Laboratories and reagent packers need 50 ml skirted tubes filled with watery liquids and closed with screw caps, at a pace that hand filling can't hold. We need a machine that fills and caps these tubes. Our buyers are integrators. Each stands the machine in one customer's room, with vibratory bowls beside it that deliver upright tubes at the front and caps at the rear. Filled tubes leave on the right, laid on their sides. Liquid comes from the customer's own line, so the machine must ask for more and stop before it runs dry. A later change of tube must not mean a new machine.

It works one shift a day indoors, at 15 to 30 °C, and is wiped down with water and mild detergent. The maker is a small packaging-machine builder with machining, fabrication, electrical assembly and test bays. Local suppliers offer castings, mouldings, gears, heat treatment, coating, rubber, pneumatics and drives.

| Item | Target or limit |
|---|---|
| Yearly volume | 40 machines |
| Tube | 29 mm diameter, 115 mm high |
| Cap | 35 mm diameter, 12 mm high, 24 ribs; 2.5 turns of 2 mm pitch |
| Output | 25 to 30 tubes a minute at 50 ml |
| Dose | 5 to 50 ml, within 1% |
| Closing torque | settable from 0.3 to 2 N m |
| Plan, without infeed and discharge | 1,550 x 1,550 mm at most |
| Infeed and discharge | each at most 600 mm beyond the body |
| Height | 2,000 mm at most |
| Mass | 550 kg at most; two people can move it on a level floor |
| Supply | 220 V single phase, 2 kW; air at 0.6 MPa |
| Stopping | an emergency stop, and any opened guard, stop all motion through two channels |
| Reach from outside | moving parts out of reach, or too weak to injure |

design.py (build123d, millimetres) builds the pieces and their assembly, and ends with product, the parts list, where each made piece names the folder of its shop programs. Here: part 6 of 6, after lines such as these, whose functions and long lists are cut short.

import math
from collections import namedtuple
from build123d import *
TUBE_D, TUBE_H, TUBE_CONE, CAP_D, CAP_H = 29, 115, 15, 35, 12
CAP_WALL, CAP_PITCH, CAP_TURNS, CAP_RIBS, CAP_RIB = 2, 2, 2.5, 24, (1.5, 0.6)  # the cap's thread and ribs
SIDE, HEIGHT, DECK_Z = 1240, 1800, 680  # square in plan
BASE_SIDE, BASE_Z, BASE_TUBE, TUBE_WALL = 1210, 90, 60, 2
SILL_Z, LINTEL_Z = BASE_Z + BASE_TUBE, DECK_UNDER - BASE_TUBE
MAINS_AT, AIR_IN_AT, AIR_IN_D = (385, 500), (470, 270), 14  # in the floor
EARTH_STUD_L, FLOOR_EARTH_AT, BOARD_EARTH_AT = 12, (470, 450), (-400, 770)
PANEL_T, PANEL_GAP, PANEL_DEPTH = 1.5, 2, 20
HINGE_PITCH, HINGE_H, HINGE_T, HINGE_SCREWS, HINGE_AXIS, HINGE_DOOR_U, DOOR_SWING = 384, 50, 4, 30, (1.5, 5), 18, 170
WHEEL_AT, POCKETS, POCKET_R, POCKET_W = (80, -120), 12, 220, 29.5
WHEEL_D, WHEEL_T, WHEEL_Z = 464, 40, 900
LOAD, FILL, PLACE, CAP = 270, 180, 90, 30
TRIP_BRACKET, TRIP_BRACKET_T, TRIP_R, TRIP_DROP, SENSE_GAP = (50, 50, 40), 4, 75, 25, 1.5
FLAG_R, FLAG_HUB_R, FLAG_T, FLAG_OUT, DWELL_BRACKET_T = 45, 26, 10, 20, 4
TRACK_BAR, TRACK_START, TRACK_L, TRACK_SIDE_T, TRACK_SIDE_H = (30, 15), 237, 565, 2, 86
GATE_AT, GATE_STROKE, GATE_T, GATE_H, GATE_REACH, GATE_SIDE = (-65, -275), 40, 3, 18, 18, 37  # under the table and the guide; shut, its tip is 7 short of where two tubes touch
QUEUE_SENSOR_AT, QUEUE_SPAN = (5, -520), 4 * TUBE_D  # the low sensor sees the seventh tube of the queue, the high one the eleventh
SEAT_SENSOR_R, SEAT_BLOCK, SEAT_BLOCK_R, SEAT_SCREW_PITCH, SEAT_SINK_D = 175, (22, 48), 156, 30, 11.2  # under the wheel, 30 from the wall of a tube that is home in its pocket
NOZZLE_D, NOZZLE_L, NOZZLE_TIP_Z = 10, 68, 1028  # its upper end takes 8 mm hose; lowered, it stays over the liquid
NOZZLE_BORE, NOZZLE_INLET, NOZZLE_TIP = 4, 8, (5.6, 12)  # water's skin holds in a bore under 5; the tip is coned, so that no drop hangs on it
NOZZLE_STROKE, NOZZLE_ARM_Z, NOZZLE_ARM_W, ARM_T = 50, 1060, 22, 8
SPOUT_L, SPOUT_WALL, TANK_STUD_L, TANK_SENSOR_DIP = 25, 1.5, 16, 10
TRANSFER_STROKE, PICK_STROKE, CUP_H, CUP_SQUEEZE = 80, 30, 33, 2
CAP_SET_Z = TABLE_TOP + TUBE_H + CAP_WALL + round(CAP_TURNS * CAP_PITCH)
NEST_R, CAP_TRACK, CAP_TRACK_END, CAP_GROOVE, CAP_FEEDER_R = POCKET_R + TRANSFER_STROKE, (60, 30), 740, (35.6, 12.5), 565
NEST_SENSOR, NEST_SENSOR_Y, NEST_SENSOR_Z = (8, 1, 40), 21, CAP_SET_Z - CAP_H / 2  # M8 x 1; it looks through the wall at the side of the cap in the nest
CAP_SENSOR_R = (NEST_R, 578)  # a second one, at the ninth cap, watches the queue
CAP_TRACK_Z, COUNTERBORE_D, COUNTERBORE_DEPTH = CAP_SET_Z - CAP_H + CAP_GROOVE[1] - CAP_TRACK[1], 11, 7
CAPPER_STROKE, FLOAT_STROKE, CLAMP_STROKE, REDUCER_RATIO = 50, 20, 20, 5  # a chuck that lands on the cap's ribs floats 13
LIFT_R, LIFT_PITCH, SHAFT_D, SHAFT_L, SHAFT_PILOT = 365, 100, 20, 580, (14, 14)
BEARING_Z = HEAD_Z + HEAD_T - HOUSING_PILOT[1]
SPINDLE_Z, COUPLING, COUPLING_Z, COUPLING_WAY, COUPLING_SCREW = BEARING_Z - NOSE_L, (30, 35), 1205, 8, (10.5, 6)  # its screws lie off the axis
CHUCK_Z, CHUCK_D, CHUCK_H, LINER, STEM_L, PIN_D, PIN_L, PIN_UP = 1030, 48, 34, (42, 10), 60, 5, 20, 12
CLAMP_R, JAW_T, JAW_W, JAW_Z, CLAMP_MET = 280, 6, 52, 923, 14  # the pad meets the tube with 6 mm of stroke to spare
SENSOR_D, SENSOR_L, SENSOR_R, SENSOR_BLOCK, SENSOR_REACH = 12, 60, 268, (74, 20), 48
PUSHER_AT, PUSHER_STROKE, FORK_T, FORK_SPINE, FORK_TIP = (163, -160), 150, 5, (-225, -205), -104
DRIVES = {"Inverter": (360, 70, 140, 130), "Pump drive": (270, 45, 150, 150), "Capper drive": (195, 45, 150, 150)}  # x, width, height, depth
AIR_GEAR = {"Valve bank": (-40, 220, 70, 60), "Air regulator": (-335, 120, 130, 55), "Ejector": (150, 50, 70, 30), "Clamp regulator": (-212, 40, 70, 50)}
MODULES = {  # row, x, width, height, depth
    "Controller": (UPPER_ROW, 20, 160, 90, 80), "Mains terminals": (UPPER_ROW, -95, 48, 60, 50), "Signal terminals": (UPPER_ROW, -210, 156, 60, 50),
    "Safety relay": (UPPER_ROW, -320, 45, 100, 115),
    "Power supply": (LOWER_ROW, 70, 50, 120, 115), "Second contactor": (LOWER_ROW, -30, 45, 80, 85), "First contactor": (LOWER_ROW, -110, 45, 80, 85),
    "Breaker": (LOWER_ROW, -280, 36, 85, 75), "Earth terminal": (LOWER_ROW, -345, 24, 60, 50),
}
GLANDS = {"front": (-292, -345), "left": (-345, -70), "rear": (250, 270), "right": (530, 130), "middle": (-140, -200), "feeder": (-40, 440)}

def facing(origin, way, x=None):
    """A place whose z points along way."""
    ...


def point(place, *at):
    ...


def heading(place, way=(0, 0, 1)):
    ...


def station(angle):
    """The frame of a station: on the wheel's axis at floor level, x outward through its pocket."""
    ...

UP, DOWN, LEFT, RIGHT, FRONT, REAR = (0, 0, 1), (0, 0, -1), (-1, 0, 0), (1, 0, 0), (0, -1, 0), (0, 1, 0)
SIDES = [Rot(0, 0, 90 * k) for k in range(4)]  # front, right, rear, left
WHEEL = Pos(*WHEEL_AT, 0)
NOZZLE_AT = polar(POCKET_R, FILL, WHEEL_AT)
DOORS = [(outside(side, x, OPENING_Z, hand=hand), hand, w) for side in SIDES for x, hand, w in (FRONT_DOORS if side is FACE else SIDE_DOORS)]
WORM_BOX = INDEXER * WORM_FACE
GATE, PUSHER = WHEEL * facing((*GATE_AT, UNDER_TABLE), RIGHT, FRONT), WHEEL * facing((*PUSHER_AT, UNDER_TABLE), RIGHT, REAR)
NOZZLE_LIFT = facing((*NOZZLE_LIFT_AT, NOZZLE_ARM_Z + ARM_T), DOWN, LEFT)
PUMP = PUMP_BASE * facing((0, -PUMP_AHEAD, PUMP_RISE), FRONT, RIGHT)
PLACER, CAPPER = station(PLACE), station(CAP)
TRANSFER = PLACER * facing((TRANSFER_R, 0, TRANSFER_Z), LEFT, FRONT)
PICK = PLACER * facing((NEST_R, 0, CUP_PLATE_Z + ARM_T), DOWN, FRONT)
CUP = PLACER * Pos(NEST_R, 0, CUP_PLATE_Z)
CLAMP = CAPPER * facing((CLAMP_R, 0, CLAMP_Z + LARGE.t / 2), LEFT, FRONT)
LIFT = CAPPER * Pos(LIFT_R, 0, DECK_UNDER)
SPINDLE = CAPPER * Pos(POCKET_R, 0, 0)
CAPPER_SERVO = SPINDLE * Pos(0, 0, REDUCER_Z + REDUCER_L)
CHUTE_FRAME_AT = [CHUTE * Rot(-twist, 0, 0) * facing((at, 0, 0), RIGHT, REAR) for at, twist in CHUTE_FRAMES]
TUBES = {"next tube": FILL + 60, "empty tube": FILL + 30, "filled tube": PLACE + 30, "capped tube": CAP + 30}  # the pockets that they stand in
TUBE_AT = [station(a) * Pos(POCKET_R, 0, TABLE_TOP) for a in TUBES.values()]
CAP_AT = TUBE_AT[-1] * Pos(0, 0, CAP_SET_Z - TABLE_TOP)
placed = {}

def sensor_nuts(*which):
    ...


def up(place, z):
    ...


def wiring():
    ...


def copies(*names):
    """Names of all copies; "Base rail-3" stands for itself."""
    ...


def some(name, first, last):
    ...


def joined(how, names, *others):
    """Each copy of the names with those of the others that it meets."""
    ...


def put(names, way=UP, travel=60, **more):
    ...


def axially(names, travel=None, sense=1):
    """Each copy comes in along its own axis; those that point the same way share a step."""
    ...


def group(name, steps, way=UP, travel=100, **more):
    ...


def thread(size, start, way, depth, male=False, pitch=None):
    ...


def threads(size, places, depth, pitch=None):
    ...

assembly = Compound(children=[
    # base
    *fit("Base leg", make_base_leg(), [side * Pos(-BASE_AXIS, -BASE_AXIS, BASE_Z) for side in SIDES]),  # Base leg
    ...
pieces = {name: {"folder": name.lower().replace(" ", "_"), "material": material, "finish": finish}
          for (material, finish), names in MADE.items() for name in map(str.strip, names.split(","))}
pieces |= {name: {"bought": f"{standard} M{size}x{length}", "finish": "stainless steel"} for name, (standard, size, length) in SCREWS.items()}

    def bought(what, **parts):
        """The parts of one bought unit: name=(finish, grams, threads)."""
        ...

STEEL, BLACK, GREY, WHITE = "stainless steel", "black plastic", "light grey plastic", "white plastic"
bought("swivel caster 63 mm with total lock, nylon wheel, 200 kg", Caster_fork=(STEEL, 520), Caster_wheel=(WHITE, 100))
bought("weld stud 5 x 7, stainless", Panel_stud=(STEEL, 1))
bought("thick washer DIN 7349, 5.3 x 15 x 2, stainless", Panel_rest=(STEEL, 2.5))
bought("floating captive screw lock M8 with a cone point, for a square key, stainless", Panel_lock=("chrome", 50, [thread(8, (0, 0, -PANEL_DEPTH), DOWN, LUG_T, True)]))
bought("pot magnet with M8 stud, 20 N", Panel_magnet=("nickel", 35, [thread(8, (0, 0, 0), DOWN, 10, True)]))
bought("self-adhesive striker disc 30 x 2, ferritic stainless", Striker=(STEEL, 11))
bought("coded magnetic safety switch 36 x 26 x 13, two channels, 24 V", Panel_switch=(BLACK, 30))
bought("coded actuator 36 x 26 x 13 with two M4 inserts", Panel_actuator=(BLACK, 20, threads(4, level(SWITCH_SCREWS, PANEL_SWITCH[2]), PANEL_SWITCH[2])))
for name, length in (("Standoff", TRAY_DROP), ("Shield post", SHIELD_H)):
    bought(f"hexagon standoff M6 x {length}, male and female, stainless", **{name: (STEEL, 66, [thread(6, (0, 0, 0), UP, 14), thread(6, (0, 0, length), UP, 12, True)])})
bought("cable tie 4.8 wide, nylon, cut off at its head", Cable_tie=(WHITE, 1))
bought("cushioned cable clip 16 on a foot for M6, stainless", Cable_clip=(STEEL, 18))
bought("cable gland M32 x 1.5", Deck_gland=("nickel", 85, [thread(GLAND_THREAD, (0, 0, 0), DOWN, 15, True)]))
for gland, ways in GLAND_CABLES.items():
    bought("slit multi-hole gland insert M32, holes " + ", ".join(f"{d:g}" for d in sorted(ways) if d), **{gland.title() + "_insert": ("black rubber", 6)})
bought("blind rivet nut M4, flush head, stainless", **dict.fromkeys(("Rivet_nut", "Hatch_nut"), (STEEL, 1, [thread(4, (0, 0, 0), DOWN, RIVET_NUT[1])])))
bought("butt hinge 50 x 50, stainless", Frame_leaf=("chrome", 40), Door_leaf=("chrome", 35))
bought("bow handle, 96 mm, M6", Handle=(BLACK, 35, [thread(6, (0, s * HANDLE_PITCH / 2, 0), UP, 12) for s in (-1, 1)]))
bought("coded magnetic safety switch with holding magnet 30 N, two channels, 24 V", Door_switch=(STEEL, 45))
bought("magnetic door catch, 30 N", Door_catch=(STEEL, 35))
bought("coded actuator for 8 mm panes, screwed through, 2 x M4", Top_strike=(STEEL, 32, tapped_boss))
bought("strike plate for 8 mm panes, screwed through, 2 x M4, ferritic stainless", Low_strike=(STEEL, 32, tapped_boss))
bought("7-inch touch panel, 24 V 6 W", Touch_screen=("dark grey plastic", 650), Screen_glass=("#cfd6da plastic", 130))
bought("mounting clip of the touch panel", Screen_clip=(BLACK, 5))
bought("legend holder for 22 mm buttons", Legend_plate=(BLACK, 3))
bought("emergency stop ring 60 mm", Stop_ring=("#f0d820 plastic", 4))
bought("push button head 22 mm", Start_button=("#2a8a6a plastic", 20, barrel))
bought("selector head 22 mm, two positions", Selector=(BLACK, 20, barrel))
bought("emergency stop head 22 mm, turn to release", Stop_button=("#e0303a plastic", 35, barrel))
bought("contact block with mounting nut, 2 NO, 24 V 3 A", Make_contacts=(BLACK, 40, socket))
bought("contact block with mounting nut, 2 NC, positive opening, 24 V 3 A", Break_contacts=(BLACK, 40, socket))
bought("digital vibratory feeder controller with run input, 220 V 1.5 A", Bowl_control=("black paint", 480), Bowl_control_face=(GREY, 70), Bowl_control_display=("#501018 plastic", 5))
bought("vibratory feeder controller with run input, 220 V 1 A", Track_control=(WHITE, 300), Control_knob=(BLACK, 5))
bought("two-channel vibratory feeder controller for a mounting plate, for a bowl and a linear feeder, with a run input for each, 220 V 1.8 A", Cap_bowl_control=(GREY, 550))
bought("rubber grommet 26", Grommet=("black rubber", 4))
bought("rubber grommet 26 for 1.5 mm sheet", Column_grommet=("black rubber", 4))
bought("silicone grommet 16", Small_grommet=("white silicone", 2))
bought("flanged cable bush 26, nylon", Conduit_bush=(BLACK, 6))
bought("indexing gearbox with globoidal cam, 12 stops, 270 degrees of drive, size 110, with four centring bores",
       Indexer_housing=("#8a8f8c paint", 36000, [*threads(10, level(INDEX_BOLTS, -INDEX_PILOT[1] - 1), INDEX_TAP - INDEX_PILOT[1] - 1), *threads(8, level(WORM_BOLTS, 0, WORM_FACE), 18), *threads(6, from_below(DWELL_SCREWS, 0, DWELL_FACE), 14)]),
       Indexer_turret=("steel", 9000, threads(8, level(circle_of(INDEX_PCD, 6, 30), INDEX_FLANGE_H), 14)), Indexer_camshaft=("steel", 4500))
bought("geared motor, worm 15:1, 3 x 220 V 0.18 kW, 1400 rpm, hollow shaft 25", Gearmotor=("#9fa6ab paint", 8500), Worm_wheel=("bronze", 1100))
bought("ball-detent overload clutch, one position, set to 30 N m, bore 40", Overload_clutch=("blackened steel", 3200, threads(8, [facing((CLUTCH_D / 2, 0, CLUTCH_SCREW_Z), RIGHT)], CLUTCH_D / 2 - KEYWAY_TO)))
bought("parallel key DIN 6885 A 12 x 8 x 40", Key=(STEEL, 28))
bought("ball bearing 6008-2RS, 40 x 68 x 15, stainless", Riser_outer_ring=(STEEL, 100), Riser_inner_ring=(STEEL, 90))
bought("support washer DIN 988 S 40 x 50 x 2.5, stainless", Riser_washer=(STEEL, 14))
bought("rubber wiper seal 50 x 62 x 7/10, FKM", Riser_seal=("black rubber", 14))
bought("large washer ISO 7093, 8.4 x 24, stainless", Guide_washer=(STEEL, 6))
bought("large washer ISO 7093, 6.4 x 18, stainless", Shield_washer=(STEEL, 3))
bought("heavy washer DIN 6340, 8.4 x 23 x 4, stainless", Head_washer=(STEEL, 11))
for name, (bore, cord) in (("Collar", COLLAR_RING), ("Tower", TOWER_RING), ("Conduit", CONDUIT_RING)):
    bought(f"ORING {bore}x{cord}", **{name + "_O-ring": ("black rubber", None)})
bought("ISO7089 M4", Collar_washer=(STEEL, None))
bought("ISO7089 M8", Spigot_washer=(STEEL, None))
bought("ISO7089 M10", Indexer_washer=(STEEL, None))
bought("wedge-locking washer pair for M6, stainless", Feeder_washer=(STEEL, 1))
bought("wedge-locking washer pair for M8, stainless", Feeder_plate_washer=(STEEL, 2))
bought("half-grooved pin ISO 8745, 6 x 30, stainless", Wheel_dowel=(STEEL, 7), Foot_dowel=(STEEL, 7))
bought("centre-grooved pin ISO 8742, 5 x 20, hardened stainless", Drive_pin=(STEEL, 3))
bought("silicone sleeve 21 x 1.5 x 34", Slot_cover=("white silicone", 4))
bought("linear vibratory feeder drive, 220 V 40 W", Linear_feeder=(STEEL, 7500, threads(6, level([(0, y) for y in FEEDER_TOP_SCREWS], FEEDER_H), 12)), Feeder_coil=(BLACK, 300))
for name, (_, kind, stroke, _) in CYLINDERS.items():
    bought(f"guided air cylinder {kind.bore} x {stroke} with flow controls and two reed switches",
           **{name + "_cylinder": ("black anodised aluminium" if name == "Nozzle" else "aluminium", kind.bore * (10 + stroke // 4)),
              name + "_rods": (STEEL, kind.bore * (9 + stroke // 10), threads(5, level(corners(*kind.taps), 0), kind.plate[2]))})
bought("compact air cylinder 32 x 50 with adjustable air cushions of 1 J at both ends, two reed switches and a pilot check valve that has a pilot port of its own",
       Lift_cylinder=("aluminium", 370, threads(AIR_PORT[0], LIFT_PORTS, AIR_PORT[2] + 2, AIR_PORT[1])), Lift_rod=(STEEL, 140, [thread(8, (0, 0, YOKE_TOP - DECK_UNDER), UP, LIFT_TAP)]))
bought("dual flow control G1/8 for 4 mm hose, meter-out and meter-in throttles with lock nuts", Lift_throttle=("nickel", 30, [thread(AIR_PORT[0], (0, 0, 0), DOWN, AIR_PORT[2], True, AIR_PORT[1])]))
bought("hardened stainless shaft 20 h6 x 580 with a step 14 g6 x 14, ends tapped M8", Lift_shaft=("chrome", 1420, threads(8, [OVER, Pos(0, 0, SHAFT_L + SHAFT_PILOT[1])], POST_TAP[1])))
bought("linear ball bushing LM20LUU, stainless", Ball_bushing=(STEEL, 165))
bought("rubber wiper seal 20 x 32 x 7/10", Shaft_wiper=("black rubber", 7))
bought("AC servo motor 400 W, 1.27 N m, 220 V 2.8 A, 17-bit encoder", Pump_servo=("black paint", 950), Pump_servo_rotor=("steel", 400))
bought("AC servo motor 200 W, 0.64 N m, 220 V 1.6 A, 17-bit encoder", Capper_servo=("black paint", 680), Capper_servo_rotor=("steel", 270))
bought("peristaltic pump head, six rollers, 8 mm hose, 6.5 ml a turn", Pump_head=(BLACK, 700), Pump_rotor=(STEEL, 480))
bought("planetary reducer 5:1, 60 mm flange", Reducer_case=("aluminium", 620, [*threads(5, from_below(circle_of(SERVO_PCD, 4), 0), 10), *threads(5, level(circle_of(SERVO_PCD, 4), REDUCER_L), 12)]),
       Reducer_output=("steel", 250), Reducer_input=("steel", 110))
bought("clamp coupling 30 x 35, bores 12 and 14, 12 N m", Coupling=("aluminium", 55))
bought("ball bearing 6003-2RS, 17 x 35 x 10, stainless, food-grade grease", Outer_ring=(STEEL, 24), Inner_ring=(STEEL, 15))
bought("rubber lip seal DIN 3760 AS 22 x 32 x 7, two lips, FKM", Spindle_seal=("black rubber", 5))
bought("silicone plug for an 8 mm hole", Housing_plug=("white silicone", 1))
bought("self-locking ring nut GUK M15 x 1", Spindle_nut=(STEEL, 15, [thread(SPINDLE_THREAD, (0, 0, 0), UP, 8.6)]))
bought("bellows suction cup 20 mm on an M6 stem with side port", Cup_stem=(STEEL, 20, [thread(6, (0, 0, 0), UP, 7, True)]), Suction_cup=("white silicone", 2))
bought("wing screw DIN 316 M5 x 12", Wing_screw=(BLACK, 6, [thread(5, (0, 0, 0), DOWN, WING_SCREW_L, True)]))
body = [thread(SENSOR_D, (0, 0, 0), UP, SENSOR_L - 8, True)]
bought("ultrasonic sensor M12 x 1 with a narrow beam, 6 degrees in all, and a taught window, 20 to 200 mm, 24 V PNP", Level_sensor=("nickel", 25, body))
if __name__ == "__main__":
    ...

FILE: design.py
    bought("ultrasonic sensor M12 x 1 with a narrow beam and a taught window, 20 to 200 mm, 24 V PNP", Seat_sensor=("nickel", 25, body))
    bought("diffuse photoelectric sensor M8 x 1, 0 to 20 mm, 24 V PNP", Nest_sensor=("nickel", 12, [thread(NEST_SENSOR[0], (0, 0, 0), UP, NEST_SENSOR[2] - 8, True, NEST_SENSOR[1])]))
    bought("ISO4035 M8x1", Nest_sensor_nut=(STEEL, None))
    bought("photoelectric sensor M12 x 1 with background suppression, 200 mm, 24 V PNP", Light_sensor=("nickel", 25, body))
    bought("inductive sensor M12 x 1, 24 V PNP, 4 mm", Inductive_sensor=("nickel", 25, body))
    bought("ISO4035 M12x1", Sensor_nut=(STEEL, None))
    bought("ring terminal M5 for the earth lead", Earth_lug=("brass", None))
    bought("weld stud M5 x 12, stainless", Earth_stud=(STEEL, 2, [thread(5, (0, 0, 1), UP, EARTH_STUD_L - 1, True)]))
    bought("weld stud M5 x 16, stainless", Tank_stud=(STEEL, 3, [thread(5, (0, 0, 1), UP, TANK_STUD_L - 1, True)]))
    bought("DIN466 M5", Tank_nut=(STEEL, None))
    bought("toothed lock washer DIN 6798, 5.3", Earth_washer=(STEEL, None))
    bought("top-hat rail EN 60715 35 x 7.5 x 520", DIN_rail=("zinc steel", 170))
    bought("programmable controller, 32 inputs, 24 outputs, two pulse axes, 24 V 12 W", Controller=("dark grey plastic", 600))
    bought("row of 8 terminals with three fuses T2A and earth, 2.5 mm2, 250 V", Mains_terminals=(GREY, 110))
    bought("row of 30 three-level sensor terminals, 24 V", Signal_terminals=(GREY, 330))
    bought("safety relay, two channels, manual reset, 24 V 3 W", Safety_relay=("#f0d820 plastic", 280))
    bought("power supply 220 V to 24 V 5 A", Power_supply=("aluminium", 600))
    bought("contactor 12 A, 24 V coil, first channel", First_contactor=(GREY, 420))

    bought("contactor 12 A, 24 V coil, second channel", Second_contactor=(GREY, 420))
    bought("residual-current circuit breaker with overload, two poles, C10, 30 mA type F", Breaker=(WHITE, 220))
    bought("enclosed isolator switch, two poles and earth terminal, 20 A, lockable", Isolator=("#f0d820 plastic", 240), Isolator_knob=("#e0303a plastic", 20))
    bought("earth terminal block", Earth_terminal=("#7fae2a plastic", 60))
    bought("inverter 220 V 0.4 kW 2.5 A", Inverter=("dark grey plastic", 1000))
    bought("servo drive 220 V 400 W, 8.4 A peak", Pump_drive=(BLACK, 900))
    bought("servo drive 220 V 200 W, 5 A peak", Capper_drive=(BLACK, 850))
    bought("line filter 250 V 10 A", Line_filter=("zinc steel", 350))
    bought("valve bank, eight 5/2 solenoid valves, 24 V 1 W each, all piloted from the main inlet, with regulators for gate, pusher and lift, a separate inlet for the clamp, and tappings at full pressure", Valve_bank=("aluminium", 1500))
    bought("two-pressure regulator, 0.12 MPa at rest and 0.5 MPa with its solenoid on, 24 V 1 W", Clamp_regulator=("aluminium", 250))
    bought("filter regulator with pressure switch and monitored double dump valve for two channels, 24 V, 1 MPa", Air_regulator=(GREY, 1200))
    bought("vacuum ejector with valve and vacuum switch, 24 V", Ejector=(BLACK, 120))
    bought("fan 120 mm, 24 V 4 W", Fan=(BLACK, 220))
    bought("filter grille 120 with mat, IP54", Filter_grille=(GREY, 60))
    bought("ISO4032 M4", Fan_nut=(STEEL, None))
    bought("ISO4032 M3", Name_plate_nut=(STEEL, None))
    bought("ISO4032 M5", Gear_plate_nut=(STEEL, None), Earth_nut=(STEEL, None))
    bought("spacer sleeve 8 x 5.3 x 28, stainless", Gear_plate_sleeve=(STEEL, 6))
    bought("GLAND M16", Mains_gland=(BLACK, None))
    bought("panel socket M16 x 1.5 with screw cap, two poles and earth, 250 V 5 A", Bowl_socket=("nickel", 25, [thread(16, (0, 0, 0), DOWN, 12, True)]))
    bought("panel socket M16 x 1.5 with screw cap, for an A-coded 12 mm plug, four poles, 24 V 2 A", Refill_socket=("nickel", 25, [thread(16, (0, 0, 0), DOWN, 12, True)]))
    bought("ISO4035 M16x1.5", Gland_nut=("nickel", None))
    bought("bulkhead push-in fitting M14 x 1.5, G1/4 to 8 mm hose", Air_inlet=("nickel", 35, [thread(AIR_IN_D, (0, 0, 0), DOWN, 16, True)]))
    bought("bulkhead nut M14 x 1.5", Air_inlet_nut=("nickel", 5, [thread(AIR_IN_D, (0, 0, 0), UP, 5)]))
    neck = CAP_H - CAP_WALL  # both threads are listed with their leads
    bought("skirted tube 50 ml, 29 x 115", Tube=("clear", 11))
    bought("skirted tube 50 ml, 29 x 115, at the capper", Capped_tube=("clear", 11, [thread(TUBE_D, (0, 0, TUBE_H), DOWN, neck, True, CAP_PITCH)]))
    bought("ribbed screw cap for a 50 ml tube", Cap=("#0c6a34 plastic", 3, [thread(TUBE_D, (0, 0, -CAP_H), UP, neck, pitch=CAP_PITCH)]))
    for name in ("Tube", "Capped tube", "Cap"):
        pieces[name] |= {"prop": True, "material": "PP"}
    INSERTS = ", ".join(gland.title() + " insert" for gland in GLANDS)
    for material, names in (("rubber EPDM", f"Grommet, Column grommet, {INSERTS}"), ("silicone", "Small grommet, Suction cup, Slot cover, Housing plug"), ("rubber FKM", "Riser seal, Spindle seal, Collar O-ring, Tower O-ring, Conduit O-ring"), ("rubber NBR", "Shaft wiper"),
                            ("stainless steel 430", "Striker")):
        for name in names.split(", "):
            pieces[name]["material"] = material
    pieces["Sensor block"]["threads"] = threads(SENSOR_D, [Pos(SENSOR_REACH / 2, 0, SENSOR_BLOCK[1] / 2), facing((0, SENSOR_BLOCK[1] / 2, 0), REAR)], SENSOR_BLOCK[1])
    pieces["Dwell bracket"]["threads"] = threads(SENSOR_D, [Pos(0, FLAG_OUT + FLAG_T / 2, DWELL_BRACKET_T)], DWELL_BRACKET_T)
    pieces["Trip bracket"]["threads"] = threads(SENSOR_D, [facing((0, 0, TRIP_DROP), FRONT)], TRIP_BRACKET_T)
    pieces["Queue block"]["threads"] = threads(SENSOR_D, [facing((x, SENSOR_BLOCK[1] / 2, 0), REAR) for x in (0, QUEUE_SPAN)], SENSOR_BLOCK[1])
    pieces["Seat block"]["threads"] = threads(SENSOR_D, [facing((SEAT_BLOCK_R + SEAT_BLOCK[0] / 2, 0, SEAT_BLOCK[0] / 2), RIGHT)], SEAT_BLOCK[0])
    pieces["Cap track"]["threads"] = [thread(NEST_SENSOR[0], (r, CAP_TRACK[0] / 2, NEST_SENSOR_Z - CAP_TRACK_Z), FRONT, (CAP_TRACK[0] - CAP_GROOVE[0]) / 2, pitch=NEST_SENSOR[1]) for r in CAP_SENSOR_R]

    def door_parts(k):
        """The pane of door k and what is fixed to it."""
        shares = {"Door leaf": 2, "Door leaf screw": 4, "Hinge backing": 2, "Handle": 1, "Handle screw": 2, "Top strike": 1, "Strike screw": 2}
        parts = {name: some(name, k * n + 1, k * n + n) for name, n in shares.items()}
        low = len(DOORS) + k - 2
        parts["Strike screw"] += some("Strike screw", 2 * low + 1, 2 * low + 2) * (k > 1)
        return parts | {"Pane": [copies("Front door", "Side door")[k]], "Low strike": [f"Low strike-{k - 1}"] * (k > 1)}

    def hang_door(k):
        parts, at = door_parts(k), DOORS[k][0]
        out, leaves = heading(at), some("Frame leaf", 2 * k + 1, 2 * k + 2)
        steps = [{"put": parts["Pane"]}, *axially(parts["Top strike"] + parts["Low strike"], 30), *axially(parts["Strike screw"]), *put(parts["Handle"], out, 20), *axially(parts["Handle screw"]),
                 *put(parts["Door leaf"] + leaves, out, 20), *axially(parts["Hinge backing"], 20), *axially(parts["Door leaf screw"])]
        return group(f"door {k + 1}", steps, out, 60)

    PANELS = ("Service panel-1", "Service panel-2", "Rear panel-1", "Service panel-3")

    def service_panel(k):
        """It is stood on its studs leaning outward, and swung shut."""
        side, foot = SIDES[k], (0, -BASE_SIDE / 2, SILL_Z + PANEL_GAP)
        steps = [{"put": [PANELS[k]]}, *put(f"Striker-{k + 1}, Panel actuator-{k + 1}", heading(side, REAR), 30), *axially(some("Panel actuator screw", 2 * k + 1, 2 * k + 2))]
        return group(f"panel {k + 1}", steps, heading(side, (0, -0.7, 0.7)), 60, turn={"at": point(side, *foot), "axis": heading(side, RIGHT), "angle": 35})

    def hang_tray(k, way):
        standoffs, fixing = (some(name, 2 * k + 1, 2 * k + 2) for name in ("Standoff", "Tray screw"))
        return [*[step for copy in standoffs for step in put(copy, DOWN, 110)], {"put": [f"Cable tray-{k + 1}"], "path": [[0, 0, -20], list(Vector(way) * 700)]},
                *[step for copy in fixing for step in put(copy, DOWN, 15)]]

    def cylinder(name, way, travel=60):
        return put(f"{name} cylinder, {name} rods", way, travel)

    def along(place, way):
        return heading(place, way)

    def slide(name, on, place, stroke, way=UP):
        return {"name": name, "type": "slide", "on": on, "moves": name, "at": point(place, 0, 0, 0), "axis": along(place, way), "range": [0, stroke]}

    def hinge(name, on, place, way=UP, **more):
        return {"name": name, "type": "hinge", "on": on, "moves": name, "at": point(place, 0, 0, 0), "axis": along(place, way), **more}

    def air_drive(joint, name, newtons, speed):
        return {"joint": joint, "by": [f"{name} cylinder-1", f"{name} rods-1" if name != "Lift" else "Lift rod-1"], "rated": newtons, "peak": round(1.2 * newtons), "speed": speed}

    CAP_MET = CHUCK_Z + LINER[1] - CAP_SET_Z  # the lift's travel when the chuck sits on the cap
    CAP_TURN, CAP_SINK, DOSE = 360 * CAP_TURNS, CAP_PITCH * CAP_TURNS, 8 * 360  # eight turns of the pump give about 50 ml
    APPROACH, SUCK_BACK, CHUTE_FRAMES_ALL = 360, 10, copies("Mouth frame", "Chute frame")  # the chuck comes down turning, so that it finds the ribs; the suck-back draws the liquid 14 mm up the nozzle

    def cycle(k, capping):
        """One step of the wheel and the work of its dwell: 2.2 s, 27 tubes a minute. The placer and the capper work only where a tube stands."""
        dosed, pressed = k * DOSE, CAPPER_STROKE - CAP_MET
        steps = [
            (0.7, {"wheel": (k + 1) * 360 / POCKETS}, {"pick": 0}),
            (0.3, {"gate": 0, "nozzle": NOZZLE_STROKE, "pump": dosed + DOSE / 4, "pusher": PUSHER_STROKE / 2}, {"transfer": TRANSFER_STROKE, "clamp": CLAMP_MET, "capper": CAP_MET - LINER[1], "spindle": APPROACH}),
            (0.15, {"pump": dosed + 3 * DOSE / 8, "pusher": 0.75 * PUSHER_STROKE}, {"pick": PICK_STROKE, "capper": CAP_MET}),
            (0.15, {"pump": dosed + DOSE / 2, "pusher": PUSHER_STROKE}, {"pick": 0, "capper": CAPPER_STROKE, "chuck": pressed}),
            (0.6, {"pump": dosed + DOSE, "pusher": 0}, {"transfer": 0, "spindle": APPROACH + CAP_TURN, "cap": CAP_TURN, "chuck": pressed - CAP_SINK}),
            (0.05, {"pump": dosed + DOSE - SUCK_BACK}, {"capper": CAP_MET + CAP_SINK, "chuck": 0}),
            (0.25, {"gate": GATE_STROKE, "nozzle": 0}, {"clamp": 0, "capper": 0}),
        ]
        return [{"move": always | (caps if capping else {}), "seconds": seconds, "steady": True} for seconds, always, caps in steps]

    product = {
        "name": "Rotary tube filling and screw-capping machine",
        "yearly": 40,
        "pieces": pieces,
        "bodies": {
            "frame": copies("Base leg"),
            "wheel": copies("Indexer turret", "Overload clutch", "Clutch screw", "Clutch set screw", "Wheel flag", "Wheel flag screw", "Riser", "Riser inner ring", "Riser washer", "Key",
                            "Hub", "Hub set screw", "Wheel dowel", "Star wheel", "Hub plate", "Wheel bolt"),
            "camshaft": copies("Indexer camshaft", "Worm wheel", "Dwell flag", "Flag set screw"),
            "gate": copies("Gate rods", "Gate", "Gate screw"),
            "nozzle": copies("Nozzle rods", "Nozzle arm", "Arm screw", "Nozzle", "Nozzle screw"),
            "pump": copies("Pump servo rotor", "Pump rotor"),
            "transfer": copies("Transfer rods", "Placer adapter", "Adapter screw", "Pick cylinder", "Pick cylinder screw"),
            "pick": copies("Pick rods", "Cup plate", "Cup plate screw", "Cup stem", "Suction cup"),
            "clamp": copies("Clamp rods", "Clamp jaw", "Clamp vee", "Clamp pad", "Vee screw", "Jaw screw"),
            "pusher": copies("Pusher rods", "Pusher fork", "Fork screw"),
            "capper": copies("Lift rod", "Yoke", "Yoke screw", "Lift shaft", "Head plate", "Head plate screw", "Spindle housing", "Housing screw", "Outer ring", "Outer spacer",
                             "Head washer", "Cable clip-1", "Clip screw-1", "Reducer case", "Reducer screw", "Capper servo", "Capper servo screw",
                             "Spindle seal", "Housing plug", "Chuck sleeve", "Sleeve flange", "Sleeve screw"),
            "spindle": copies("Spindle", "Inner ring", "Inner spacer", "Spindle nut", "Coupling", "Reducer output", "Slot cover"),
            "capper rotor": copies("Capper servo rotor", "Reducer input"),
            "chuck": copies("Chuck", "Chuck liner", "Drive pin", "Float spring"),
            **{f"door {k + 1}": sum(door_parts(k).values(), []) for k in range(len(DOORS))},
            **{name: [tube] for name, tube in zip(TUBES, copies("Tube", "Capped tube"))}, "cap": ["Cap-1"],
        },
        "joins": [
            # TIG welds; the studs are set with a stud gun
            *joined("weld", "Base rail", "Base leg", "Base rail"), *joined("weld", "Caster plate, Deck lug, Lock lug, Switch lug, Isolator bracket, Panel stud, Panel rest, Floor", "Base rail"),
            *joined("weld", "Caster plate", "Base leg"), *joined("weld", "Earth stud", "Floor", "Controller panel"), *joined("weld", "Upright", "Base rail", "Floor"),
            *joined("weld", "Guard post, Column post, Mullion", "Front top rail", "Top rail", "Front mid rail", "Mid rail"), *joined("weld", "Tank stud", "Mid rail"),
            *joined("weld", "Top rail, Top beam", "Front top rail", "Top rail"),
            *joined("weld", "Operator panel, Lower panel", "Mullion", "Column post"), *joined("weld", "Controller panel", "Guard post", "Front mid rail", "Panel post"),
            *joined("weld", "Panel post", "Front mid rail"), *joined("weld", "Conduit", "Conduit foot"), *joined("weld", "Tank end", "Tank shell"),
            ["Spout-1", "Tank shell-1", "weld"], ["Spout-2", "Tank lid-1", "weld"], ["Chuck sleeve-1", "Sleeve flange-1", "weld"],
            *joined("weld", "Track side", "Track bar", "Track hoop"), *joined("weld", "Track wire", "Track hoop"),
            *[[wire, frame, "weld"] for wire in copies("Far wire", "Near wire") for frame in CHUTE_FRAMES_ALL], *joined("weld", "Chute foot", *CHUTE_FRAMES_ALL[:2]),
            *[[bridge, to, "weld"] for bridge, frame in zip(copies("Chute bridge"), CHUTE_FRAMES_ALL) for to in (frame, "Top wire-1")],
            *[[striker, panel, "glue"] for striker, panel in zip(copies("Striker"), PANELS)], *joined("magnet", "Striker", "Panel magnet"),
            ["Deck skin-1", "Deck plate-1", "glue"], ["Screen glass-1", "Touch screen-1", "glue"], ["Chuck liner-1", "Chuck-1", "glue"], ["Clamp pad-1", "Clamp vee-1", "glue"], ["Riser outer ring-1", "Table-1", "glue"],
            *joined("crimp", "Rivet nut", "Guard post", "Column post", "Mullion", "Front top rail", "Top rail", "Front mid rail", "Mid rail", "Operator panel", "Lower panel", "Controller panel"),
            *joined("crimp", "Hatch nut", "Column cover"), *joined("press", INSERTS, "Deck gland"),  # the glands' nuts squeeze their inserts
            *joined("press", "Shaft wiper", "Tower"), *joined("press", "Inner ring, Slot cover", "Spindle"), *joined("press", "Riser inner ring", "Riser"), *joined("press", "Foot dowel", "Deck plate"),
            ["Riser seal-1", "Deck collar-1", "press"], ["Spindle seal-1", "Head plate-1", "press"], ["Housing plug-1", "Spindle housing-1", "press"],
            ["Wheel dowel-1", "Hub-1", "press"], ["Drive pin-1", "Chuck-1", "press"],
            ["Coupling-1", "Spindle-1", "clamp"], ["Coupling-1", "Reducer output-1", "clamp"],
            *joined("clamp", "Screen clip", "Touch screen"),
            *joined("snap", ", ".join(MODULES), "DIN rail"), ["Grommet-1", "Controller panel-1", "snap"],
            ["Small grommet-1", "Column cover-1", "snap"], ["Column grommet-1", "Column cover-1", "snap"],
            *joined("rests", "Tank lid", "Tank shell", "Tank end"), ["Conduit bush-1", "Deck plate-1", "rests"],
        ],
        "joints": [
            hinge("wheel", "frame", up(WHEEL, WHEEL_Z), DOWN),
            hinge("camshaft", "frame", WORM_BOX),
            slide("gate", "frame", GATE, GATE_STROKE),
            slide("nozzle", "frame", NOZZLE_LIFT, NOZZLE_STROKE),
            hinge("pump", "frame", PUMP, DOWN),
            slide("transfer", "frame", TRANSFER, TRANSFER_STROKE),
            slide("pick", "transfer", PICK, PICK_STROKE),
            slide("clamp", "frame", CLAMP, CLAMP_STROKE),
            slide("pusher", "frame", PUSHER, PUSHER_STROKE),
            slide("capper", "frame", LIFT, CAPPER_STROKE, DOWN),
            hinge("spindle", "capper", up(SPINDLE, BEARING_Z), DOWN),
            hinge("capper rotor", "capper", CAPPER_SERVO, DOWN),
            slide("chuck", "spindle", up(SPINDLE, SPINDLE_Z), FLOAT_STROKE),
            # the magnets of its switch and catch hold each door shut, and it is swung by hand
            *[hinge(f"door {k + 1}", "frame", at * Pos(HINGE_AXIS[0], 0, HINGE_AXIS[1]), FRONT, range=[0, DOOR_SWING], holds_by="hand") for k, (at, _, _) in enumerate(DOORS)],
            *[slide(name, "wheel", at, 70) | {"loose": True} for name, at in zip(TUBES, TUBE_AT)],
            hinge("cap", "capped tube", CAP_AT, DOWN, pitch=CAP_PITCH, range=[0, CAP_TURN]) | {"type": "screw"},
        ],
        "stops": [{"joint": "capper", "at": at, "between": ["Lift rod-1", "Lift cylinder-1"]} for at in (0, CAPPER_STROKE)],  # the piston runs into an air cushion before each
        "couples": [
            {"follows": "camshaft", "drive": "wheel", "ratio": POCKETS, "between": ["Indexer camshaft-1", "Indexer turret-1"], "unit": True},
            {"follows": "capper rotor", "drive": "spindle", "ratio": REDUCER_RATIO, "between": ["Reducer input-1", "Reducer output-1"], "unit": True},
        ],
        "springs": [{"copy": "Float spring-1", "from": ["spindle", point(SPINDLE, 0, 0, SPINDLE_Z)], "to": ["chuck", point(SPINDLE, 0, 0, CHUCK_Z + CHUCK_H)]}],
        "drives": [  # cylinders: the out-stroke at 0.5 MPa, and at 0.6 for the peak; the return gives three quarters of it
            {"joint": "wheel", "by": ["Gearmotor-1", "Worm wheel-1"], "rated": 30, "peak": 30, "speed": 45},  # the clutch's setting; 1400 / 15 rpm at the cam give 46.7 degrees a second
            air_drive("gate", "Gate", 30, 200),  # gate and pusher can be reached under the doors, and work on 0.15 MPa, which does a finger no harm
            air_drive("pusher", "Pusher", 30, 300),
            air_drive("nozzle", "Nozzle", 100, 250),
            {"joint": "pump", "by": ["Pump servo-1", "Pump servo rotor-1"], "rated": 1.27, "peak": 3.8, "speed": 3600},
            air_drive("transfer", "Transfer", 100, 300),
            air_drive("pick", "Pick", 100, 200),
            air_drive("clamp", "Clamp", 234, 100),  # it closes with 59 N, and grips with its full force only once it has met the tube
            # the throttles hold the lift's 8 kg to this speed, 0.25 J for cushions of 1 J, and to 0.6 s on the way down
            air_drive("capper", "Lift", 300, 250),  # upward; it comes down with 120 N, on its weight and 0.05 MPa, while the full supply holds its check valve open
            {"joint": "spindle", "by": ["Capper servo-1", "Capper servo rotor-1"], "rated": 2.9, "peak": 8.6, "speed": 3000},
        ],
        "tools": [
            {"on": "Star wheel-1", "at": point(station(LOAD), POCKET_R, 0, WHEEL_Z + WHEEL_T), "payload_kg": 1},
            {"on": "Nozzle-1", "at": (*NOZZLE_AT, NOZZLE_TIP_Z), "payload_kg": 0.05},
            {"on": "Suction cup-1", "at": point(CUP, 0, 0, -CUP_H), "payload_kg": 0.01},
            {"on": "Chuck-1", "at": point(SPINDLE, 0, 0, CHUCK_Z), "payload_kg": 0.07},
        ],
        # Supply rails
        #   220 V 10 A: mains cord, isolator, breaker C10 with 30 mA trip, line filter. It feeds the 24 V supply and the two contactors.
        #   220 V switched, 9 A: first and second contactor in series, to the inverter, both servo drives and, by the fused mains terminals, the three feeder controllers.
        #   Earth: cord, isolator, earth terminal; from there to studs on the gear plate, the floor and the controller panel, and to the capping head.
        #   24 V 5 A: power supply, to the controller (0.5 A), screen (0.3), safety relay and contactor coils (0.6), valves (0.5), sensors (0.4), fan (0.2) and refill socket (0.5).
        #   Air, 0.5 MPa: inlet, regulator with dump valve, valve bank, ejector. The same supply pilots the lift's check valve, which shuts and holds the head when the air is dumped.
        #   Air, 0.12 or 0.5 MPa: clamp regulator, to the clamp's valve, which takes its pilot air from the full supply. The controller switches it up only while the clamp's reed switch shows the pad within 2 mm of the tube.
        # Loads and inputs
        #   Gearmotor, 1.1 A, no brake: inverter, 4 x 1 mm2. Dwell and wheel sensors: controller inputs.
        #   Pump servo, 8.4 A peak, no brake: pump drive, 4 x 1 mm2 and encoder cable, left gland.
        #   Capper servo, 5 A peak, no brake: capper drive, 4 x 1 mm2 and encoder cable, right gland, with a loop for the lift and a clip on the head.
        #   Tube track's linear feeder, 0.2 A: track control, black cable along the front. Cap track's linear feeder, 0.2 A: second channel of the cap bowl control, feeder gland.
        #   The bowl control and the cap bowl control's first channel each feed a socket in the floor, for the bowls beside the machine.
        #   Each of the four feeders has its own run lead from the controller. No queue sensor stops a linear feeder:
        #     the tube track runs whenever the machine does, and the cap track too, but for the moment of the pick.
        #     The tube bowl stops while the high queue sensor stays covered, and the cap bowl while the cap queue sensor does; each starts again as its track clears that sensor.
        #   The wheel steps only with the low queue sensor covered, the seat sensor's echo at 30 +/- 1 mm, the gate shut, and the pusher back from a full stroke.
        #   The gate shuts only on that echo; the cup picks only with the nest sensor covered, and the wheel waits for it.
        #   Tank sensor: controller, which opens the product's supply valve through the refill socket, and stops the machine before the pump runs dry.
        #   Seven cylinders and suction cup: valve bank and ejector, 4 and 6 mm hose. Reed switches and the other sensors: signal terminals and controller.
        #   Screen, start button and selector: controller, up the conduit. The start button's second contact resets the safety relay.
        #   Stop button, the eight door switches and the four panel switches, in series on two channels: safety relay, which drops both contactors and both halves of the dump valve.
        #   The relay resets only while the dump valve reports both halves closed.
        #   Each lead is drawn as one line with all its cores, and without its plug
        "cables": wiring(),
        "order": [
            # base weldment, casters and deck
            {"put": copies("Base leg")}, *put("Base rail-1, Base rail-3", DOWN, 70), *put("Base rail-2, Base rail-4", DOWN, 70), *put(some("Base rail", 9, 10), DOWN, 70),
            *put("Caster plate", DOWN, 20), *put("Floor", UP, 560), *put("Panel stud, Earth stud-1", UP, 20), *put("Panel rest", UP, 20),
            *put("Base rail-5, Base rail-7", UP, 70), *put("Base rail-6, Base rail-8", UP, 70), *put("Base rail-11", UP, 70), *put("Upright", REAR, 60), *put("Deck lug", UP, 20), *axially("Lock lug, Switch lug", 40, -1), *put("Isolator bracket", FRONT, 70),
            *put("Caster fork, Caster wheel", DOWN, 30), *axially("Caster screw"),
            *put("Fan", UP, 50), *put("Filter grille", DOWN, 160), *axially("Fan screw, Grille screw"), *put("Fan nut, Mains gland, Bowl socket, Refill socket, Air inlet", DOWN, 160), *put("Gland nut, Air inlet nut", UP, 20),
            *put("Deck plate"), *axially("Deck screw", 100), *put("Deck skin"), *put("Foot dowel", UP, 35),
            # what stands on the deck
            *put("Table post, Stand rod, Cap track post, Pump column, Chute post, Sensor rod-3, Sensor rod-4, Deck gland, Spigot, Placer foot, Feeder plate, Conduit bush"),
            *put(f"{INSERTS}, Feeder plate washer, Tower O-ring, Conduit O-ring", UP, 20), *put("Spigot washer", UP, 35),
            *axially("Post screw, Column screw", 200), *axially("Spigot screw, Foot screw, Feeder plate screw"),
            *group("conduit", [{"put": ["Conduit foot-1"]}, *put("Conduit")]), *axially("Conduit screw"),
            *group("towers", [{"put": copies("Tower")}, *put("Ball bushing", UP, 100)]), *axially("Tower screw"),
            # index drive
            *group("clutch sensor", [{"put": ["Trip bracket-1"]}, *axially(["Inductive sensor-2"], 60), *axially(sensor_nuts("wheel"), 35)], DOWN, 110), *axially("Trip bracket screw", 110),
            *group("index drive", [
                {"put": copies("Indexer housing", "Indexer turret", "Indexer camshaft")}, *put("Gearmotor, Worm wheel", FRONT, 120), *axially("Gearmotor screw"),
                *put("Dwell flag", REAR, 30), *axially("Flag set screw"), *put("Dwell bracket", DOWN, 20), *axially("Dwell bracket screw"),
                *put("Inductive sensor-1", DOWN, 60), *put(sensor_nuts("dwell"), DOWN, 30), *put("Overload clutch"), *axially("Clutch screw"), *put("Indexer spacer")],
                path=[[0, 0, -150], [0, -700, 0]]),
            *put("Indexer washer", UP, 20), *axially("Indexer bolt"), {"put": ["Wheel flag-1"], "path": [[200, 0, 0], [0, 0, -150], [500, 0, 0]]},
            # each wiper goes down over the top of its shaft, heel first, so that its lip isn't turned under
            *put("Collar O-ring", UP, 20), *put("Deck collar"), *put("Collar washer", UP, 20), *axially("Collar screw"),
            *group("riser", [{"put": ["Riser-1"]}, *put("Key-1", RIGHT, 20), *put("Riser seal", UP, 250), *put("Riser inner ring, Riser outer ring", UP, 80)], UP, 150),
            {"put": ["Clutch set screw-1"], "path": [[120, 0, 0], [0, 0, -100]]}, *axially("Wheel flag screw", 100),
            # wheel and guides
            # the table finds its place on the riser's bearing before its posts are tightened
            *group("table", [{"put": ["Table-1"]}, *put("Sensor rod-1, Sensor rod-2, Clamp block"), *axially("Sensor rod screw, Clamp block screw")], UP, 500),
            *group("seat sensor", [{"put": ["Seat block-1"]}, *axially("Seat sensor", 40), *axially(sensor_nuts("seat"), 35)]), *axially("Seat block screw"),
            *put("Riser washer"), *put("Key-2", RIGHT, 20), *group("hub", [{"put": ["Hub-1"]}, *put("Wheel dowel", UP, 30)], UP, 70), *axially("Hub set screw"),
            *put("Star wheel"), *put("Hub plate"), *axially("Wheel bolt"), *put("Guide spacer"), *put("Left guide, Right guide, Exit block", UP, 280), *put("Guide washer", UP, 20),
            *axially("Guide bolt"), *put("Stripper"), *axially("Stripper screw"),
            # feed and discharge
            *put("Linear feeder-1, Feeder coil-1"), *put("Linear feeder-2, Feeder coil-2"), *put("Feeder washer", UP, 10), *axially("Feeder screw"),
            *group("track", [{"put": ["Track bar-1"]}, *put("Track side"), *put("Track hoop", UP, 150), *put("Track wire", FRONT, TRACK_L)], UP, 150), *axially("Track screw"),
            *group("escapement", [{"put": copies("Gate cylinder", "Gate rods")}, *put("Gate", RIGHT, 20), *axially("Gate screw")], DOWN, 60), *axially("Gate cylinder screw"),
            *group("pusher", [{"put": copies("Pusher cylinder", "Pusher rods")}, *put("Pusher fork", RIGHT, 20), *axially("Fork screw")], RIGHT, 400),
            {"put": copies("Pusher cylinder screw"), "path": [[0, 0, -60], [700, -105, 0]]},
            *group("chute", [{"put": copies("Far wire", "Near wire", "Top wire")},
                             *[step for frame, at in zip(CHUTE_FRAMES_ALL, CHUTE_FRAME_AT) for step in put(frame, along(at, FRONT), 160)],
                             *[step for bridge, at in zip(copies("Chute bridge"), CHUTE_FRAME_AT) for step in put(bridge, along(at, REAR), 20)],
                             *put("Chute foot", DOWN, 20)], RIGHT), *axially("Chute screw"),
            # filling
            *put("Pump bracket"), *axially("Bracket screw"), *put("Pump servo, Pump servo rotor", REAR, 35), *axially("Pump servo screw", 135),
            *put("Pump head, Pump rotor", FRONT, 30), *axially("Pump head screw"),
            *group("nozzle lift", [{"put": ["Stand block-1"]}, *cylinder("Nozzle", FRONT), *axially("Nozzle cylinder screw"), *put("Nozzle arm", DOWN, 20), *axially("Arm screw"), *put("Nozzle", UP, 70), *axially("Nozzle screw")], UP, 260),
            *axially("Block set screw"), *put("Stand tie"), *axially("Tie screw"),
            # cap placer
            *put("Cap track"), *axially("Cap track screw"), *axially("Nest sensor", 20), *axially("Nest sensor nut", 35),
            *put("Cap cover"), *axially("Cap cover screw"), *put("Placer column"), *axially("Foot set screw"),
            *group("placer", [
                {"put": ["Placer shelf-1"]}, *cylinder("Transfer", UP), *axially("Transfer cylinder screw"), *put("Placer adapter", along(PLACER, LEFT), 20), *axially("Adapter screw"),
                *cylinder("Pick", along(PLACER, LEFT)), *axially("Pick cylinder screw"), *put("Cup plate", DOWN, 20), *axially("Cup plate screw"), *put("Cup stem, Suction cup", DOWN, 20)]),
            *axially("Shelf set screw"),
            # clamp and capper
            *group("clamp", [{"put": ["Clamp vee-1"]}, *put("Clamp pad", UP, 20), *put("Clamp jaw", along(CAPPER, RIGHT), 20), *axially("Vee screw"),
                             *cylinder("Clamp", along(CAPPER, RIGHT)), *axially("Jaw screw")]),
            *axially("Clamp cylinder screw"), *put("Shield post", UP, 20),
            *group("shield", [{"put": copies("Shield front", "Shield back")}, *axially("Shield side-1", 20), *axially("Shield side-2", 20, -1), *put("Shield roof", UP, 20), *axially("Shield screw")], UP, 110),
            *put("Shield washer", UP, 20), *axially("Shield post screw"),

            *group("lift", [{"put": copies("Lift cylinder", "Lift rod")}, *axially("Lift throttle", 15)], DOWN, 60), *axially("Lift cylinder screw", 130),
            *put("Lift shaft", UP, SHAFT_L), *put("Shaft wiper", UP, 400), *put("Yoke", DOWN), *axially("Yoke screw"),
            *group("capping head", [
                {"put": ["Spindle housing-1"]},
                *group("spindle", [
                    {"put": ["Spindle-1"]}, *put("Inner ring-1, Outer ring-1", UP, 80), *put("Inner spacer, Outer spacer", UP, 70), *put("Inner ring-2, Outer ring-2", UP, 50),
                    *put("Spindle nut", UP, 40), *put("Coupling", UP, 30)], DOWN, 100),
                *put("Reducer case, Reducer output, Reducer input"), *axially("Reducer screw"), *axially("Housing plug", 20), *put("Capper servo, Capper servo rotor"), *axially("Capper servo screw"),
                *group("head plate", [{"put": ["Head plate-1"]}, *put("Spindle seal", UP, 20)], DOWN, 60), *axially("Housing screw"),
                *group("chuck", [{"put": ["Chuck-1"]}, *put("Chuck liner", DOWN, 20), *put("Float spring")], DOWN, 60),
                *put("Drive pin", along(CAPPER, RIGHT), 30), {"put": ["Slot cover-1"], "in_place": "opened"},  # the silicone band is stretched over the chuck
                *group("sleeve", [{"put": ["Sleeve flange-1"]}, *put("Chuck sleeve", DOWN, 20)], DOWN, 120), *axially("Sleeve screw")]),
            *put("Head washer, Cable clip", UP, 20), *axially("Head plate screw, Clip screw"),
            *put("Sensor block, Queue block", UP, 70), *axially("Wing screw", 20), *axially(copies("Level sensor-1", "Light sensor"), 70),
            *axially(sensor_nuts("level", "cap", "tube", "low queue", "high queue"), 65),
            *[step for k, way in enumerate((LEFT, RIGHT, LEFT, RIGHT)) for step in hang_tray(k, way)],
            # control gear
            *group("control gear", [
                {"put": ["Gear plate-1"]}, *put("DIN rail, Earth lug-1, Line filter, Cap bowl control, " + ", ".join(DRIVES), REAR, 30), *put("Earth washer-1", REAR, 20), *axially("Rail screw, Drive screw, Earth screw"), *put("Earth nut-1", FRONT, 15),
                *put(", ".join(MODULES), REAR, 30), *put(", ".join(AIR_GEAR), FRONT, 30), *axially("Valve screw")], REAR, 400),
            *axially("Gear plate sleeve", 40, -1), *axially("Gear plate screw"), *axially("Gear plate nut", 15), *put("Isolator, Isolator knob", REAR), *axially("Isolator screw"),
            # guard
            *group("guard", [
                {"put": copies("Guard post", "Column post")}, *put("Front mid rail, Mid rail-2"), *put("Mid rail-1, Mid rail-3"), *put("Mullion"), *put("Front top rail, Top rail-2"), *put("Top rail-1, Top rail-3"),
                *put("Top beam"), *put("Operator panel, Lower panel, Controller panel", FRONT, 70), *put("Panel post", FRONT, 30), *put("Earth stud-2", REAR, 40), *put("Tank stud", RIGHT, 20),
                *[step for k in range(0, len(placed["Rivet nut"]), 4) for step in axially(some("Rivet nut", k + 1, k + 4), 15)]], UP, 800),
            *axially("Guard screw"), *[step for name in ("Earth lug", "Earth washer", "Earth nut") for step in axially(some(name, 2, 3), 30)],
            *put("Touch screen, Screen glass", FRONT), *put(some("Screen clip", 1, 2), LEFT, 6), *put(some("Screen clip", 3, 4), RIGHT, 6),
            *put("Legend plate, Stop ring, Name plate, Grommet", FRONT, 20), *put("Start button, Selector, Stop button", FRONT, 30), *put("Make contacts, Break contacts", REAR, 30),
            *axially("Name plate screw"), *put("Name plate nut", REAR, 60),
            *group("column cover", [{"put": ["Column cover-1"]}, *put("Hatch nut", REAR, 15)], path=[[0, 40, 0], [-20, 0, 0], [0, 0, 700]]), *axially("Cover screw"),
            {"put": ["Column grommet-1"], "path": [[0, 0, 80], [0, 70, 0]]}, *put("Hatch lid", REAR, 30), *axially("Hatch screw"),
            *put("Bowl control, Bowl control face, Bowl control display", FRONT), *put("Track control, Control knob", FRONT), *axially("Controller screw"),
            *group("tank", [{"put": ["Tank shell-1"]}, *put("Tank end", UP, 130), *put("Spout-1", DOWN, 20)], path=[[20, 0, 0], [0, 0, 200]]), *axially("Tank nut", 20),
            *group("lid", [{"put": ["Tank lid-1"]}, *put("Spout-2", UP, 20), *axially(["Level sensor-2"], 20), *axially(sensor_nuts("tank"), 55), *axially(copies("Sensor nut")[-1:], 15, -1)], path=[[20, 0, 0], [0, 0, 200]]),
            *put("Small grommet", UP, 20), {"put": ["Cable tie-1"], "in_place": "tied"},
            *[step for k in range(0, 14, 2) for step in (*axially(copies("Door switch", "Door catch")[k:k + 2], 20), *axially(some("Catch screw", 2 * k + 1, 2 * k + 4)))],
            *[step for k in range(len(DOORS)) for step in hang_door(k)], *axially("Frame leaf screw"),
            *axially("Panel magnet, Panel switch", 30), *axially("Panel switch screw"), *[step for k in range(len(SIDES)) for step in service_panel(k)], *axially("Panel lock", 40),
            *[step for tube in copies("Tube", "Capped tube") for step in put(tube, UP, 130)], *put("Cap", UP, 20),
        ],
        "show": [
            {"move": {"gate": GATE_STROKE, "pick": PICK_STROKE}, "seconds": 0.4}, *cycle(0, capping=True), *cycle(1, capping=False),
            {"move": {"wheel": 3 * 360 / POCKETS}, "seconds": 0.7}, {"move": {"gate": 0}, "seconds": 0.3},
        ],
        "spec": {
            "grams": 420000,  # an estimate: 460 kg with the two bowl feeders, which stand apart
            "size": [None, None, HEIGHT], "volts": 220, "watts": 2000,
            "flows": [{"of": "water", "bar": 1, "in": [*NOZZLE_AT, NOZZLE_TIP_Z + NOZZLE_L - 2], "out": [*NOZZLE_AT, NOZZLE_TIP_Z + 2], "bore": NOZZLE_BORE}],
            "loads": [{"joint": "spindle", "newton_metres": 2}, {"joint": "wheel", "newton_metres": 30}],
        },
    }
